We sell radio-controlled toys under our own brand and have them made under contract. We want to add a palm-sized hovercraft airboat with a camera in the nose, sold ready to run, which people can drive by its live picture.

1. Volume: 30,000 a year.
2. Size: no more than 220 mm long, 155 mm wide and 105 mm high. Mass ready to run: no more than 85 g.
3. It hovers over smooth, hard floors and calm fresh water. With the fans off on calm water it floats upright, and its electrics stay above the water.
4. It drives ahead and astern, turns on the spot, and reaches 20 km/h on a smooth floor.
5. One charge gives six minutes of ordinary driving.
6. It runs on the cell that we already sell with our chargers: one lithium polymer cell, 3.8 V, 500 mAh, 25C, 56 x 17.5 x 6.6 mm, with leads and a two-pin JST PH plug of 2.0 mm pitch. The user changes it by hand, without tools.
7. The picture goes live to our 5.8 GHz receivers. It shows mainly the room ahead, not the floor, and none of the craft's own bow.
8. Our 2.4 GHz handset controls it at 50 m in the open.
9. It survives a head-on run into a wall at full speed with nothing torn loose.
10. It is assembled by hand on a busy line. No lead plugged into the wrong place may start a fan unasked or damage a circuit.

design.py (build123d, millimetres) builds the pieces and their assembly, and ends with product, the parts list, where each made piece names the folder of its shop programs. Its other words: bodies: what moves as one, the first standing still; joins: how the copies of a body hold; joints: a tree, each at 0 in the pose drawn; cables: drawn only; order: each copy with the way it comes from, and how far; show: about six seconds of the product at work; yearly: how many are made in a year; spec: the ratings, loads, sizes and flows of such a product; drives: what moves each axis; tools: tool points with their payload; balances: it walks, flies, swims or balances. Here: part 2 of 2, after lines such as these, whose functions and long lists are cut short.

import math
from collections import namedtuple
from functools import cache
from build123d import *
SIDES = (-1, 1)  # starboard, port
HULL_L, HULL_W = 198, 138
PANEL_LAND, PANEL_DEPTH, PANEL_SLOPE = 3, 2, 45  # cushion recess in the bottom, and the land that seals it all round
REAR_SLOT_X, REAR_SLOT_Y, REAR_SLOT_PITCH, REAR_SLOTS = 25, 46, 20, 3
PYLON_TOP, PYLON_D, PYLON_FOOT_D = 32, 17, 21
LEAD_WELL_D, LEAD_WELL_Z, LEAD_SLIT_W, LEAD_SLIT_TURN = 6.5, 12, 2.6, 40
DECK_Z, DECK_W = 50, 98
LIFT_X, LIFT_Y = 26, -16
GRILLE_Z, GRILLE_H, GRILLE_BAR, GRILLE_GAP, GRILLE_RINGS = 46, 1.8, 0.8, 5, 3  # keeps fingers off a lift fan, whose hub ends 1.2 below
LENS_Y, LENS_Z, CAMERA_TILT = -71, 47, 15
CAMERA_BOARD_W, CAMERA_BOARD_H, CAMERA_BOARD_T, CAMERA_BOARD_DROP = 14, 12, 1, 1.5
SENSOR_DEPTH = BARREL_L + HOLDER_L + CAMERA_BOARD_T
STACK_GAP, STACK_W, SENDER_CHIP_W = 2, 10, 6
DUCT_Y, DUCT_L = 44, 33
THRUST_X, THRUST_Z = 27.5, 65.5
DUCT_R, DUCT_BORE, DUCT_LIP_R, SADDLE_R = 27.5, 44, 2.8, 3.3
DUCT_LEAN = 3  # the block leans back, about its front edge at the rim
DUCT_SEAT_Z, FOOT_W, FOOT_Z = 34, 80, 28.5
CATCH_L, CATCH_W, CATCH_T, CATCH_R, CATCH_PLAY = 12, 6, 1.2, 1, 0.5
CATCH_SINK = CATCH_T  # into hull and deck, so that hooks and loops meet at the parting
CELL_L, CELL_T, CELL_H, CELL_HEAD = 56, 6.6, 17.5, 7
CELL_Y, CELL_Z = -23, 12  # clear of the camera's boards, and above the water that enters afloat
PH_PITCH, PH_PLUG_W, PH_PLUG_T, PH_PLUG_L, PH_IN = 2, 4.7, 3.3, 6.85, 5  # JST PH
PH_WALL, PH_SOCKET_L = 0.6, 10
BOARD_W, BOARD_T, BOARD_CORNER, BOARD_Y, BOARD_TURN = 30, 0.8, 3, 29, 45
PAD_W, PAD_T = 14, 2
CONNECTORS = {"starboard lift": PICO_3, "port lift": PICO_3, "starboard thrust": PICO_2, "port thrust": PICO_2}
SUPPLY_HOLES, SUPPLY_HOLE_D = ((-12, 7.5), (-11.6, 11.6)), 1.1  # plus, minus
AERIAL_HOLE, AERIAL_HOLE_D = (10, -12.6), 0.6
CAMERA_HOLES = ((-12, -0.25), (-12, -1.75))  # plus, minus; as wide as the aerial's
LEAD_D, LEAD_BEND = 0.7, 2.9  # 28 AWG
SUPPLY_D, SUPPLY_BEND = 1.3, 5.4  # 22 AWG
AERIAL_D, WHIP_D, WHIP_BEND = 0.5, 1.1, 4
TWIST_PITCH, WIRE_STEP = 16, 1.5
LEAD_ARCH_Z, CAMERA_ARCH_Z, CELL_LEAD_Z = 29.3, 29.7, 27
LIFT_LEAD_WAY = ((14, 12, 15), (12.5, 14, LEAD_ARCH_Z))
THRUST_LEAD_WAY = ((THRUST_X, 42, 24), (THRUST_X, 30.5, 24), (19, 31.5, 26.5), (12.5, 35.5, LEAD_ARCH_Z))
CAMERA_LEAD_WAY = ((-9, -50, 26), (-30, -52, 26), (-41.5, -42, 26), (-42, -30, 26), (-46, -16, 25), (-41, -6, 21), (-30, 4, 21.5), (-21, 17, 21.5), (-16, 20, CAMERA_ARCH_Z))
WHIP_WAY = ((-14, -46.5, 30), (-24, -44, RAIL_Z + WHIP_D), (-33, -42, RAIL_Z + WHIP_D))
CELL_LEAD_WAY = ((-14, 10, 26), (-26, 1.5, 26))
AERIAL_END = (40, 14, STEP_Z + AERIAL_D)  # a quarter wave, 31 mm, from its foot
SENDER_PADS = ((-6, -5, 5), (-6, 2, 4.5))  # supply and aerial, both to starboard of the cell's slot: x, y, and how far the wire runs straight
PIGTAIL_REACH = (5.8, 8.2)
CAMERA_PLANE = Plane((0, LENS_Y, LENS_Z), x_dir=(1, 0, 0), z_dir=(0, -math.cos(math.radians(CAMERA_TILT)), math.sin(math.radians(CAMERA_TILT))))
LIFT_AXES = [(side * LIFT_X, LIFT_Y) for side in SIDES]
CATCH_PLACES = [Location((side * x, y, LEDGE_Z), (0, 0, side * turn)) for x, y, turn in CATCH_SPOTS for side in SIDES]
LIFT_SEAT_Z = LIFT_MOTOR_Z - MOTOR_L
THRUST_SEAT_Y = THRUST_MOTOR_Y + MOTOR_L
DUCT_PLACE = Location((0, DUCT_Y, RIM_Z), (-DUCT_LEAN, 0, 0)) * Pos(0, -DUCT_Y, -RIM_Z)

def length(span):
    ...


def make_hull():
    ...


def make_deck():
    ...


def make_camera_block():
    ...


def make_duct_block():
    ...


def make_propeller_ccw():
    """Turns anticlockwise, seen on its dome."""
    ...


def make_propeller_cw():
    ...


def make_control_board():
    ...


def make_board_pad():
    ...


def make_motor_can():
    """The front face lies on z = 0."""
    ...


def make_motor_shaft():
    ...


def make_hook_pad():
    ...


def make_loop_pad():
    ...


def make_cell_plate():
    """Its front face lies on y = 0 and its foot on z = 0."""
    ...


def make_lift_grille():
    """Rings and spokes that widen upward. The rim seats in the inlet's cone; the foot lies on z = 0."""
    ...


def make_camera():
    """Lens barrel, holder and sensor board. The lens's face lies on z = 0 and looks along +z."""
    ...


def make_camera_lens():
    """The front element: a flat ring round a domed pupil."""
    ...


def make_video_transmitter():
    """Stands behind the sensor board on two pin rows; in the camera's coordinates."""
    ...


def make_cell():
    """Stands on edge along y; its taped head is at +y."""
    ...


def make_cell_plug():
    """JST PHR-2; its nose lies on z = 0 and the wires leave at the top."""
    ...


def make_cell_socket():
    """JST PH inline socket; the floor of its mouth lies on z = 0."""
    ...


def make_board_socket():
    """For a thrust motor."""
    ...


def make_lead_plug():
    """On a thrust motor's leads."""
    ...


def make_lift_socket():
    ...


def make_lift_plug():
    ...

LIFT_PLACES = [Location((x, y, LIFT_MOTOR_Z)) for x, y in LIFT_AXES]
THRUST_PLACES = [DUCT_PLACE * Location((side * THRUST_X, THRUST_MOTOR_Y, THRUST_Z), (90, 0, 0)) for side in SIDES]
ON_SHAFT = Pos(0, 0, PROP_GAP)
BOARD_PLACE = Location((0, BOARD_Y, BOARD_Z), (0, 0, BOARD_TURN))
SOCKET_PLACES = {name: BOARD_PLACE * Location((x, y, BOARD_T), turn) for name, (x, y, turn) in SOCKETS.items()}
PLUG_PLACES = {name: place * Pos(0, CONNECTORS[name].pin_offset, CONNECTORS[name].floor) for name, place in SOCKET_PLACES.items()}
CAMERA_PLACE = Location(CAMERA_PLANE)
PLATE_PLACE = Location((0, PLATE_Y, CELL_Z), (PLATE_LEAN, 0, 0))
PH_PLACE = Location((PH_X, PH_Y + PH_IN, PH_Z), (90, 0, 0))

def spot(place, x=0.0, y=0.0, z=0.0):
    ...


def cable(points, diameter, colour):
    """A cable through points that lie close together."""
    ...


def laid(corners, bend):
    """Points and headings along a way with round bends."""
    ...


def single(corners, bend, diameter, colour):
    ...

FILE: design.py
def pair(corners, bend, diameter, colours, start, end, twist=(0, 1), pitch=TWIST_PITCH):
    """Two wires round one way. start and end lead from the way to the first wire's terminals; they are twisted over that share of their length."""
    way = laid(corners, bend)
    sides = [Vector(start).normalized()]
    for _, heading in way[1:]:
        sides.append((sides[-1] - heading * sides[-1].dot(heading)).normalized())
    last, heading = sides[-1], way[-1][1]
    turn = math.atan2(heading.cross(last).dot(Vector(end)), last.dot(Vector(end)))
    turn += math.tau * round(len(way) * WIRE_STEP * length(twist) / pitch - turn / math.tau)
    offsets = []
    for k, ((_, heading), side) in enumerate(zip(way, sides)):
        angle = turn * min(max((k / (len(way) - 1) - twist[0]) / length(twist), 0), 1)
        near = lambda terminal, steps: (Vector(terminal).length - diameter * 0.55) * max(1 - steps / 4, 0)
        offsets.append((side * math.cos(angle) + heading.cross(side) * math.sin(angle)) * (diameter * 0.55 + near(start, k) + near(end, len(way) - 1 - k)))
    return [cable([point + shift * sign for (point, _), shift in zip(way, offsets)], diameter, colour) for sign, colour in zip((1, -1), colours)]


def plugged(name, corners, colours, start, twist):
    """A pair of leads that ends from above in the outer poles of the plug of that name."""
    kind, arch_z = CONNECTORS[name], corners[-1][2]
    top = spot(PLUG_PLACES[name], z=kind.plug_h)
    first_pole = spot(PLUG_PLACES[name], -(kind.poles - 1) * kind.pitch / 2, 0, kind.plug_h) - top
    return pair([*corners, (top.X, top.Y, arch_z), top], LEAD_BEND, LEAD_D, colours, start, first_pole, twist)


def wiring():
    red_blue, white_black, red_black = ("red pvc", "blue pvc"), ("white pvc", "black pvc"), ("red pvc", "black pvc")
    cables = []
    for side, name, lift_colours, thrust_colours in ((-1, "starboard", white_black, red_blue), (1, "port", red_blue, white_black)):
        mirrored = lambda points: [(side * x, y, z) for x, y, z in points]
        slit = Vector(-math.sin(math.radians(LEAD_SLIT_TURN)), math.cos(math.radians(LEAD_SLIT_TURN)))
        well = Vector(LIFT_X, LIFT_Y, LEAD_WELL_Z + LEAD_D * 0.7)
        lift = [(LIFT_X, LIFT_Y, LIFT_SEAT_Z), well, well + slit * PYLON_D, *LIFT_LEAD_WAY]
        cables += plugged(f"{name} lift", mirrored(lift), lift_colours, Vector(slit.Y, -side * slit.X) * LEAD_D * 0.6, (0.3, 0.8))
        groove_y = THRUST_SEAT_Y + LEAD_BEND + 0.1
        groove = ((THRUST_SEAT_Y, THRUST_Z), (groove_y, THRUST_Z), (groove_y - 0.5, FOOT_Z + 1.5), (DUCT_Y + 8, FOOT_Z + 1.2))
        thrust = [*[spot(DUCT_PLACE, THRUST_X, y, z) for y, z in groove], *THRUST_LEAD_WAY]
        cables += plugged(f"{name} thrust", mirrored(thrust), thrust_colours, (LEAD_D * 0.6, 0, 0), (0.45, 0.9))

    back = -SENSOR_DEPTH - STACK_GAP - CAMERA_BOARD_T
    lead, whip = ([spot(CAMERA_PLACE, x, y, back), spot(CAMERA_PLACE, x, y, back - out)] for x, y, out in SENDER_PADS)
    plus, minus = (spot(BOARD_PLACE, *hole, BOARD_T) for hole in CAMERA_HOLES)
    root = (plus + minus) * 0.5
    cables += pair([*lead, *CAMERA_LEAD_WAY, (root.X, root.Y, CAMERA_ARCH_Z), root], LEAD_BEND, LEAD_D, white_black, (LEAD_D * 0.6, 0, 0), plus - root, (0.1, 0.92))
    cables += single([*whip, *WHIP_WAY], WHIP_BEND, WHIP_D, "black pvc")
    foot = spot(BOARD_PLACE, *AERIAL_HOLE, BOARD_T)
    cables += single([foot, foot + Vector(0, 0, 4), AERIAL_END], LEAD_BEND, AERIAL_D, "copper")

    head, plug = Vector(0, CELL_Y + CELL_L / 2, CELL_LEAD_Z), spot(PH_PLACE, z=PH_PLUG_L)
    cell_lead = [head, head + Vector(0, SUPPLY_BEND + 0.5, 0), *CELL_LEAD_WAY, plug - Vector(0, SUPPLY_BEND + 1.5, 0), plug]
    cables += pair(cell_lead, SUPPLY_BEND, SUPPLY_D, red_black, (0, 0, PH_PITCH / 2), (PH_PITCH / 2, 0, 0), (0.2, 0.8), pitch=10 * TWIST_PITCH)
    for pole, hole, colour, reach in zip((1, -1), SUPPLY_HOLES, white_black, PIGTAIL_REACH):
        tail, pad = spot(PH_PLACE, pole * PH_PITCH / 2, 0, PH_IN - PH_SOCKET_L), spot(BOARD_PLACE, *hole, BOARD_T)
        cables += single([tail, tail + Vector(0, reach, 0), (pad.X, pad.Y, LEAD_ARCH_Z), pad], SUPPLY_BEND, SUPPLY_D, colour)
    return cables


if __name__ == "__main__":
    can, shaft, socket, plug = make_motor_can(), make_motor_shaft(), make_board_socket(), make_lead_plug()
    clockwise, anticlockwise = make_propeller_cw(), make_propeller_ccw()
    hooks, loops, grille = make_hook_pad(), make_loop_pad(), make_lift_grille()
    lift_socket, lift_plug = make_lift_socket(), make_lift_plug()
    assembly = Compound(children=[
        make_hull(),  # Hull-1
        make_deck(),  # Deck-1
        DUCT_PLACE * make_duct_block(),  # Duct block-1
        make_camera_block(),  # Camera block-1
        *[place * can for place in LIFT_PLACES + THRUST_PLACES],  # Motor can
        *[place * shaft for place in LIFT_PLACES + THRUST_PLACES],  # Motor shaft
        LIFT_PLACES[0] * ON_SHAFT * anticlockwise,  # Propeller CCW-1
        LIFT_PLACES[1] * ON_SHAFT * clockwise,  # Propeller CW-1
        THRUST_PLACES[0] * ON_SHAFT * clockwise,  # Propeller CW-2
        THRUST_PLACES[1] * ON_SHAFT * anticlockwise,  # Propeller CCW-2
        *[place * Pos(0, 0, -CATCH_SINK) * hooks for place in CATCH_PLACES],  # Hook pad
        *[place * Pos(0, 0, CATCH_SINK - CATCH_T) * loops for place in CATCH_PLACES],  # Loop pad
        *[Pos(x, y, GRILLE_Z) * grille for x, y in LIFT_AXES],  # Lift grille
        CAMERA_PLACE * make_camera(),  # Camera-1
        CAMERA_PLACE * make_camera_lens(),  # Camera lens-1
        CAMERA_PLACE * make_video_transmitter(),  # Video transmitter-1
        BOARD_PLACE * Pos(0, 0, -PAD_T) * make_board_pad(),  # Board pad-1
        BOARD_PLACE * make_control_board(),  # Control board-1
        *[SOCKET_PLACES[name] * lift_socket for name in ("starboard lift", "port lift")],  # Lift socket
        *[PLUG_PLACES[name] * lift_plug for name in ("starboard lift", "port lift")],  # Lift plug
        *[SOCKET_PLACES[name] * socket for name in ("starboard thrust", "port thrust")],  # Board socket
        *[PLUG_PLACES[name] * plug for name in ("starboard thrust", "port thrust")],  # Lead plug
        PLATE_PLACE * make_cell_plate(),  # Cell plate-1
        Pos(0, CELL_Y, CELL_Z) * make_cell(),  # Cell-1
        PH_PLACE * make_cell_plug(),  # Cell plug-1
        PH_PLACE * make_cell_socket(),  # Cell socket-1
    ])

MOTOR = "coreless motor 8.5 x 20, plain shaft 1, 3.7 V, 46000 rpm"
CAMERA = "FPV camera module 600 TVL with 5.8 GHz 25 mW video transmitter, 3.7 V 0.8 W"
ORANGE, GREEN = "#f96a18 plastic", "#76a818 plastic"
UP, AHEAD = [0, 0, 1], [0, -1, 0]
FORWARD = [0, -math.cos(math.radians(DUCT_LEAN)), math.sin(math.radians(DUCT_LEAN))]
# rotor, its motor's number, propeller, place, axis, sense of turning ahead
ROTORS = [("starboard lift fan", 1, "Propeller CCW-1", LIFT_PLACES[0], UP, 1), ("port lift fan", 2, "Propeller CW-1", LIFT_PLACES[1], UP, -1),
          ("starboard thrust fan", 3, "Propeller CW-2", THRUST_PLACES[0], FORWARD, -1), ("port thrust fan", 4, "Propeller CCW-2", THRUST_PLACES[1], FORWARD, 1)]
MOTOR_RATED, MOTOR_PEAK, MOTOR_RPM = 0.0011, 0.005, 36000  # N m under the propeller (1.5 A, 0.22 N of thrust) and stalled; speed under the propeller
MOTOR_PLUGS = ["Lift plug-1", "Lift plug-2", "Lead plug-1", "Lead plug-2"]
BOARD_SOCKETS = ["Lift socket-1", "Lift socket-2", "Board socket-1", "Board socket-2"]


def copies(piece, numbers):
    return [f"{piece}-{n}" for n in numbers]


def motors(*numbers):
    return copies("Motor can", numbers) + copies("Motor shaft", numbers)


def fans(rotors):
    """Steps that fit those rotors. Each propeller is pressed on first, with the can's back on an anvil: the foam would not bear that force."""
    return [step for name, n, propeller, _, axis, _ in rotors for step in (
        {"group": name, "steps": [{"put": motors(n)}, {"put": [propeller], "from": axis, "travel": 15}]},
        {"put": [f"@{name}"], "from": axis, "travel": 35})]


def running(seconds, *turns):
    return {"move": {name: sense * 360 * count for (name, *_, sense), count in zip(ROTORS, turns)}, "seconds": seconds, "steady": True}


product = {
    "name": "RC hovercraft with camera",
    "yearly": 30000,
    "pieces": {
        "Hull": {"folder": "hull", "material": "foam", "finish": "#161514 plastic"},
        "Deck": {"folder": "deck", "material": "foam", "finish": ORANGE},
        "Duct block": {"folder": "duct_block", "material": "foam", "finish": ORANGE},
        "Camera block": {"folder": "camera_block", "material": "foam", "finish": ORANGE},
        "Propeller CW": {"folder": "propeller_cw", "material": "PA6", "finish": GREEN},
        "Propeller CCW": {"folder": "propeller_ccw", "material": "PA6", "finish": GREEN},
        "Control board": {"folder": "control_board", "material": "FR4", "finish": "green"},
        "Board pad": {"folder": "board_pad", "material": "foam", "finish": "dark grey foam"},
        "Cell plate": {"folder": "cell_plate", "material": "PET", "finish": "clear"},
        "Lift grille": {"folder": "lift_grille", "material": "PA6", "finish": "black plastic"},
        "Motor can": {"bought": MOTOR, "material": "steel, nickel plated", "finish": "nickel", "grams": 4.9},
        "Motor shaft": {"bought": MOTOR, "material": "stainless steel", "finish": "steel", "grams": 0.18},
        "Hook pad": {"bought": "hook-and-loop tape, hook side, 2.4 thick when closed, die-cut 12 x 6", "material": "PA6", "finish": "black plastic", "grams": 0.03},
        "Loop pad": {"bought": "hook-and-loop tape, loop side, 2.4 thick when closed, die-cut 12 x 6", "material": "PA6", "finish": "black plastic", "grams": 0.03},
        "Camera": {"bought": CAMERA, "material": "ABS", "finish": "black plastic", "grams": 1.8},
        "Camera lens": {"bought": CAMERA, "material": "glass", "finish": "#3a3a34 plastic", "grams": 0.2},
        "Video transmitter": {"bought": CAMERA, "material": "FR4", "finish": "#202a24 plastic", "grams": 1.3},
        "Cell": {"bought": "lithium polymer pouch cell 1S HV, 3.8 V, 500 mAh, 25C, 56 x 17.5 x 6.6, leads", "material": "foil pouch, lithium polymer", "finish": "silver foil", "grams": 12.5},
        "Cell plug": {"bought": "JST PHR-2 plug, 2.0 mm pitch, solid-pin contacts", "material": "PA6", "finish": "white plastic", "grams": 0.15},
        "Cell socket": {"bought": "JST PH inline socket, 2.0 mm pitch, solid pins", "material": "PA6", "finish": "white plastic", "grams": 0.3},
        "Board socket": {"bought": "Molex PicoBlade 53047-0210 header, 2 pins, 1.25 mm", "material": "PA6", "finish": "white plastic", "grams": 0.07},
        "Lead plug": {"bought": "Molex PicoBlade 51021-0200 plug, 2 poles, 1.25 mm", "material": "PA6", "finish": "white plastic", "grams": 0.04},
        "Lift socket": {"bought": "Molex PicoBlade 53047-0310 header, 3 pins, 1.25 mm", "material": "PA6", "finish": "white plastic", "grams": 0.09},
        "Lift plug": {"bought": "Molex PicoBlade 51021-0300 plug, 3 poles, 1.25 mm", "material": "PA6", "finish": "white plastic", "grams": 0.05},
    },
    "bodies": {"hull": ["Hull-1"], **{name: [f"Motor shaft-{n}", propeller] for name, n, propeller, *_ in ROTORS}},
    "joins": [
        # All glue is a flexible, waterproof contact cement made for EPP, which can be peeled for a repair
        ["Duct block-1", "Hull-1", "glue"], ["Camera block-1", "Hull-1", "glue"], ["Camera-1", "Camera block-1", "glue"],
        # Each can is pushed into its socket with that glue on the three lands (250 mm2 at 0.2 MPa: 50 N, against 16 N in a crash at full speed); its leads are glued into their slit or groove
        *[[f"Motor can-{n}", "Hull-1" if axis == UP else "Duct block-1", how] for _, n, _, _, axis, _ in ROTORS for how in ("press", "glue")],
        *[[propeller, f"Motor shaft-{n}", "press"] for _, n, propeller, *_ in ROTORS],
        *[[f"Hook pad-{n}", "Hull-1", "glue"] for n in range(1, 5)],
        *[[f"Loop pad-{n}", "Deck-1", "glue"] for n in range(1, 5)],
        # Hooks and loops hold over their whole face, as glue does, but part by hand
        *[[f"Loop pad-{n}", f"Hook pad-{n}", "glue"] for n in range(1, 5)],
        *[[f"Lift grille-{n}", "Deck-1", "glue"] for n in (1, 2)],
        ["Cell plate-1", "Hull-1", "glue"],
        # The board's pad sticks by its own adhesive
        ["Board pad-1", "Hull-1", "glue"], ["Control board-1", "Board pad-1", "glue"],
        *[[socket, "Control board-1", "solder"] for socket in BOARD_SOCKETS],
        # The plugs hold by their contacts and friction pips, and part by hand
        *[[plug, socket, "press"] for plug, socket in zip(MOTOR_PLUGS, BOARD_SOCKETS)],
        ["Cell plug-1", "Cell socket-1", "press"], ["Cell socket-1", "Hull-1", "rests"],
        ["Cell-1", "Hull-1", "clamp"],  # the foam rails stand 0.5 closer than the cell is thick
    ],
    "joints": [{"name": name, "type": "hinge", "on": "hull", "moves": name, "at": list(place.position), "axis": axis} for name, _, _, place, axis, _ in ROTORS],
    "drives": [{"joint": name, "by": motors(n), "rated": MOTOR_RATED, "peak": MOTOR_PEAK, "speed": MOTOR_RPM * 6, "brake": False} for name, n, *_ in ROTORS],
    "tools": [{"on": "Camera-1", "at": [0, LENS_Y, LENS_Z], "payload_kg": 0}],
    "balances": True,  # it hovers and floats; at rest it stands on its flat bottom
    # VBAT, 3.8 V (4.35 V full), 4.5 A cruising and 6.3 A at full power of the cell's 12.5 A: 22 AWG lead, PH plug and socket, 22 AWG pigtail, J1 of the board.
    # The plug is the one that such cells are sold with. It runs over JST's continuous rating of 2 A for the six minutes of a run, cooled by the lift fans' air.
    # That is still a burn risk, so a plug rated for at least 6.3 A must replace it before release.
    # Fuse F1 (10 A) lies in its plus; in its minus, protection chip U5 opens Q11 and Q12 on a flat cell or a short circuit (15 A).
    # +2V8, 40 mA, from regulator U4: controller U1, radio U2 (wire aerial on J7, whose far end is free), gyro and accelerometer U3, lamps.
    # Lift motors, 1.5 A each: low-side switches Q1 and Q2 (5 A, 20 A in pulses), shunts R22 and R23, three-pole sockets J2 and J3, leads out through the pylons' slits.
    # Thrust motors, 1.5 A each, reversing: H-bridges Q3 to Q6 and Q7 to Q10 (rated alike), shunts R24 and R25, two-pole sockets J4 and J5, leads in the duct block's grooves.
    # U1 reads each shunt and holds its motor to 2 A, what a PicoBlade with two loaded poles bears on 28 AWG: the 6.8 A of a blocked fan last 2 ms, and after 0.3 s at the limit it is cut off.
    # Camera and video transmitter, 0.2 A from VBAT: twisted lead, soldered to J6, along the starboard wall; its whip aerial ends free in the bow, to starboard of the cell.
    # There are no brakes, encoders or stop button: pulling the cell's plug cuts all drives. U1 also ramps the motors, holds ordinary driving to 4.5 A, gives them no more than 3.8 V from a full cell,
    # and stops them on low voltage or loss of signal; its firmware and the hand-held transmitter are left out
    "cables": wiring(),
    "order": [
        {"put": ["Hull-1"]},
        {"put": copies("Hook pad", range(1, 5)), "from": UP, "travel": 15},
        {"put": ["Cell plate-1"], "from": UP, "travel": 30},
        *fans(ROTORS[:2]),
        {"put": ["Board pad-1"], "from": UP, "travel": 30},
        {"group": "board", "steps": [{"put": ["Control board-1"]}, {"put": BOARD_SOCKETS, "from": UP, "travel": 10}]},
        {"put": ["@board"], "from": UP, "travel": 40},
        # The camera's lead is soldered to the board on the bench, so the camera block goes in along with the board
        {"group": "camera", "steps": [{"put": ["Camera block-1"]}, {"put": ["Camera-1", "Camera lens-1", "Video transmitter-1"], "from": list(CAMERA_PLANE.y_dir), "travel": 20}]},
        {"put": ["@camera"], "from": UP, "travel": 25},
        # On the bench each thrust motor's plug drops straight through socket and well, and its leads are glued into the open groove; they come out at the block's foot
        {"group": "ducts", "steps": [{"put": ["Duct block-1"]}, *fans(ROTORS[2:])]},
        {"put": ["@ducts"], "from": UP, "travel": 20},
        {"put": MOTOR_PLUGS, "from": UP, "travel": 30},
        {"put": ["Cell-1"], "from": UP, "travel": 45},
        {"group": "cell connector", "steps": [{"put": ["Cell socket-1"]}, {"put": ["Cell plug-1"], "from": AHEAD, "travel": 10}]},
        {"put": ["@cell connector"], "from": UP, "travel": 30},
        {"group": "deck", "steps": [{"put": ["Deck-1"]}, {"put": copies("Loop pad", range(1, 5)), "from": [0, 0, -1], "travel": 10},
                                    {"put": copies("Lift grille", (1, 2)), "from": UP, "travel": 15}]},
        {"put": ["@deck"], "from": UP, "travel": 70},
    ],
    "show": [running(1.2, 3, 3, 0, 0), running(2, 8, 8, 5, 5), running(1.4, 12, 12, 3, 9), running(1.4, 16, 16, 0, 6)],
    # The lift fans keep about 110 Pa in the hull; 3.2 L/s pass the slots and hold the craft 1.3 mm up on a cushion of 64 Pa. Afloat it draws 6 mm; the cell lies 12 mm up.
    # The thrust fans give 0.44 N, enough for about 27 km/h. The watts are those of cruising; full power is 24 W.
    "spec": {"size": [HULL_W, HULL_L, THRUST_Z + DUCT_R], "grams": 75, "volts": 3.8, "watts": 17, "run_hours": 0.1,
             "flows": [{"of": "air", "bar": 0.001, "in": [side * (LIFT_X + 13.3), LIFT_Y + 13.3, DECK_Z - 3], "out": [side * REAR_SLOT_X, REAR_SLOT_Y, PANEL_DEPTH + 1], "bore": 3} for side in SIDES]},
}
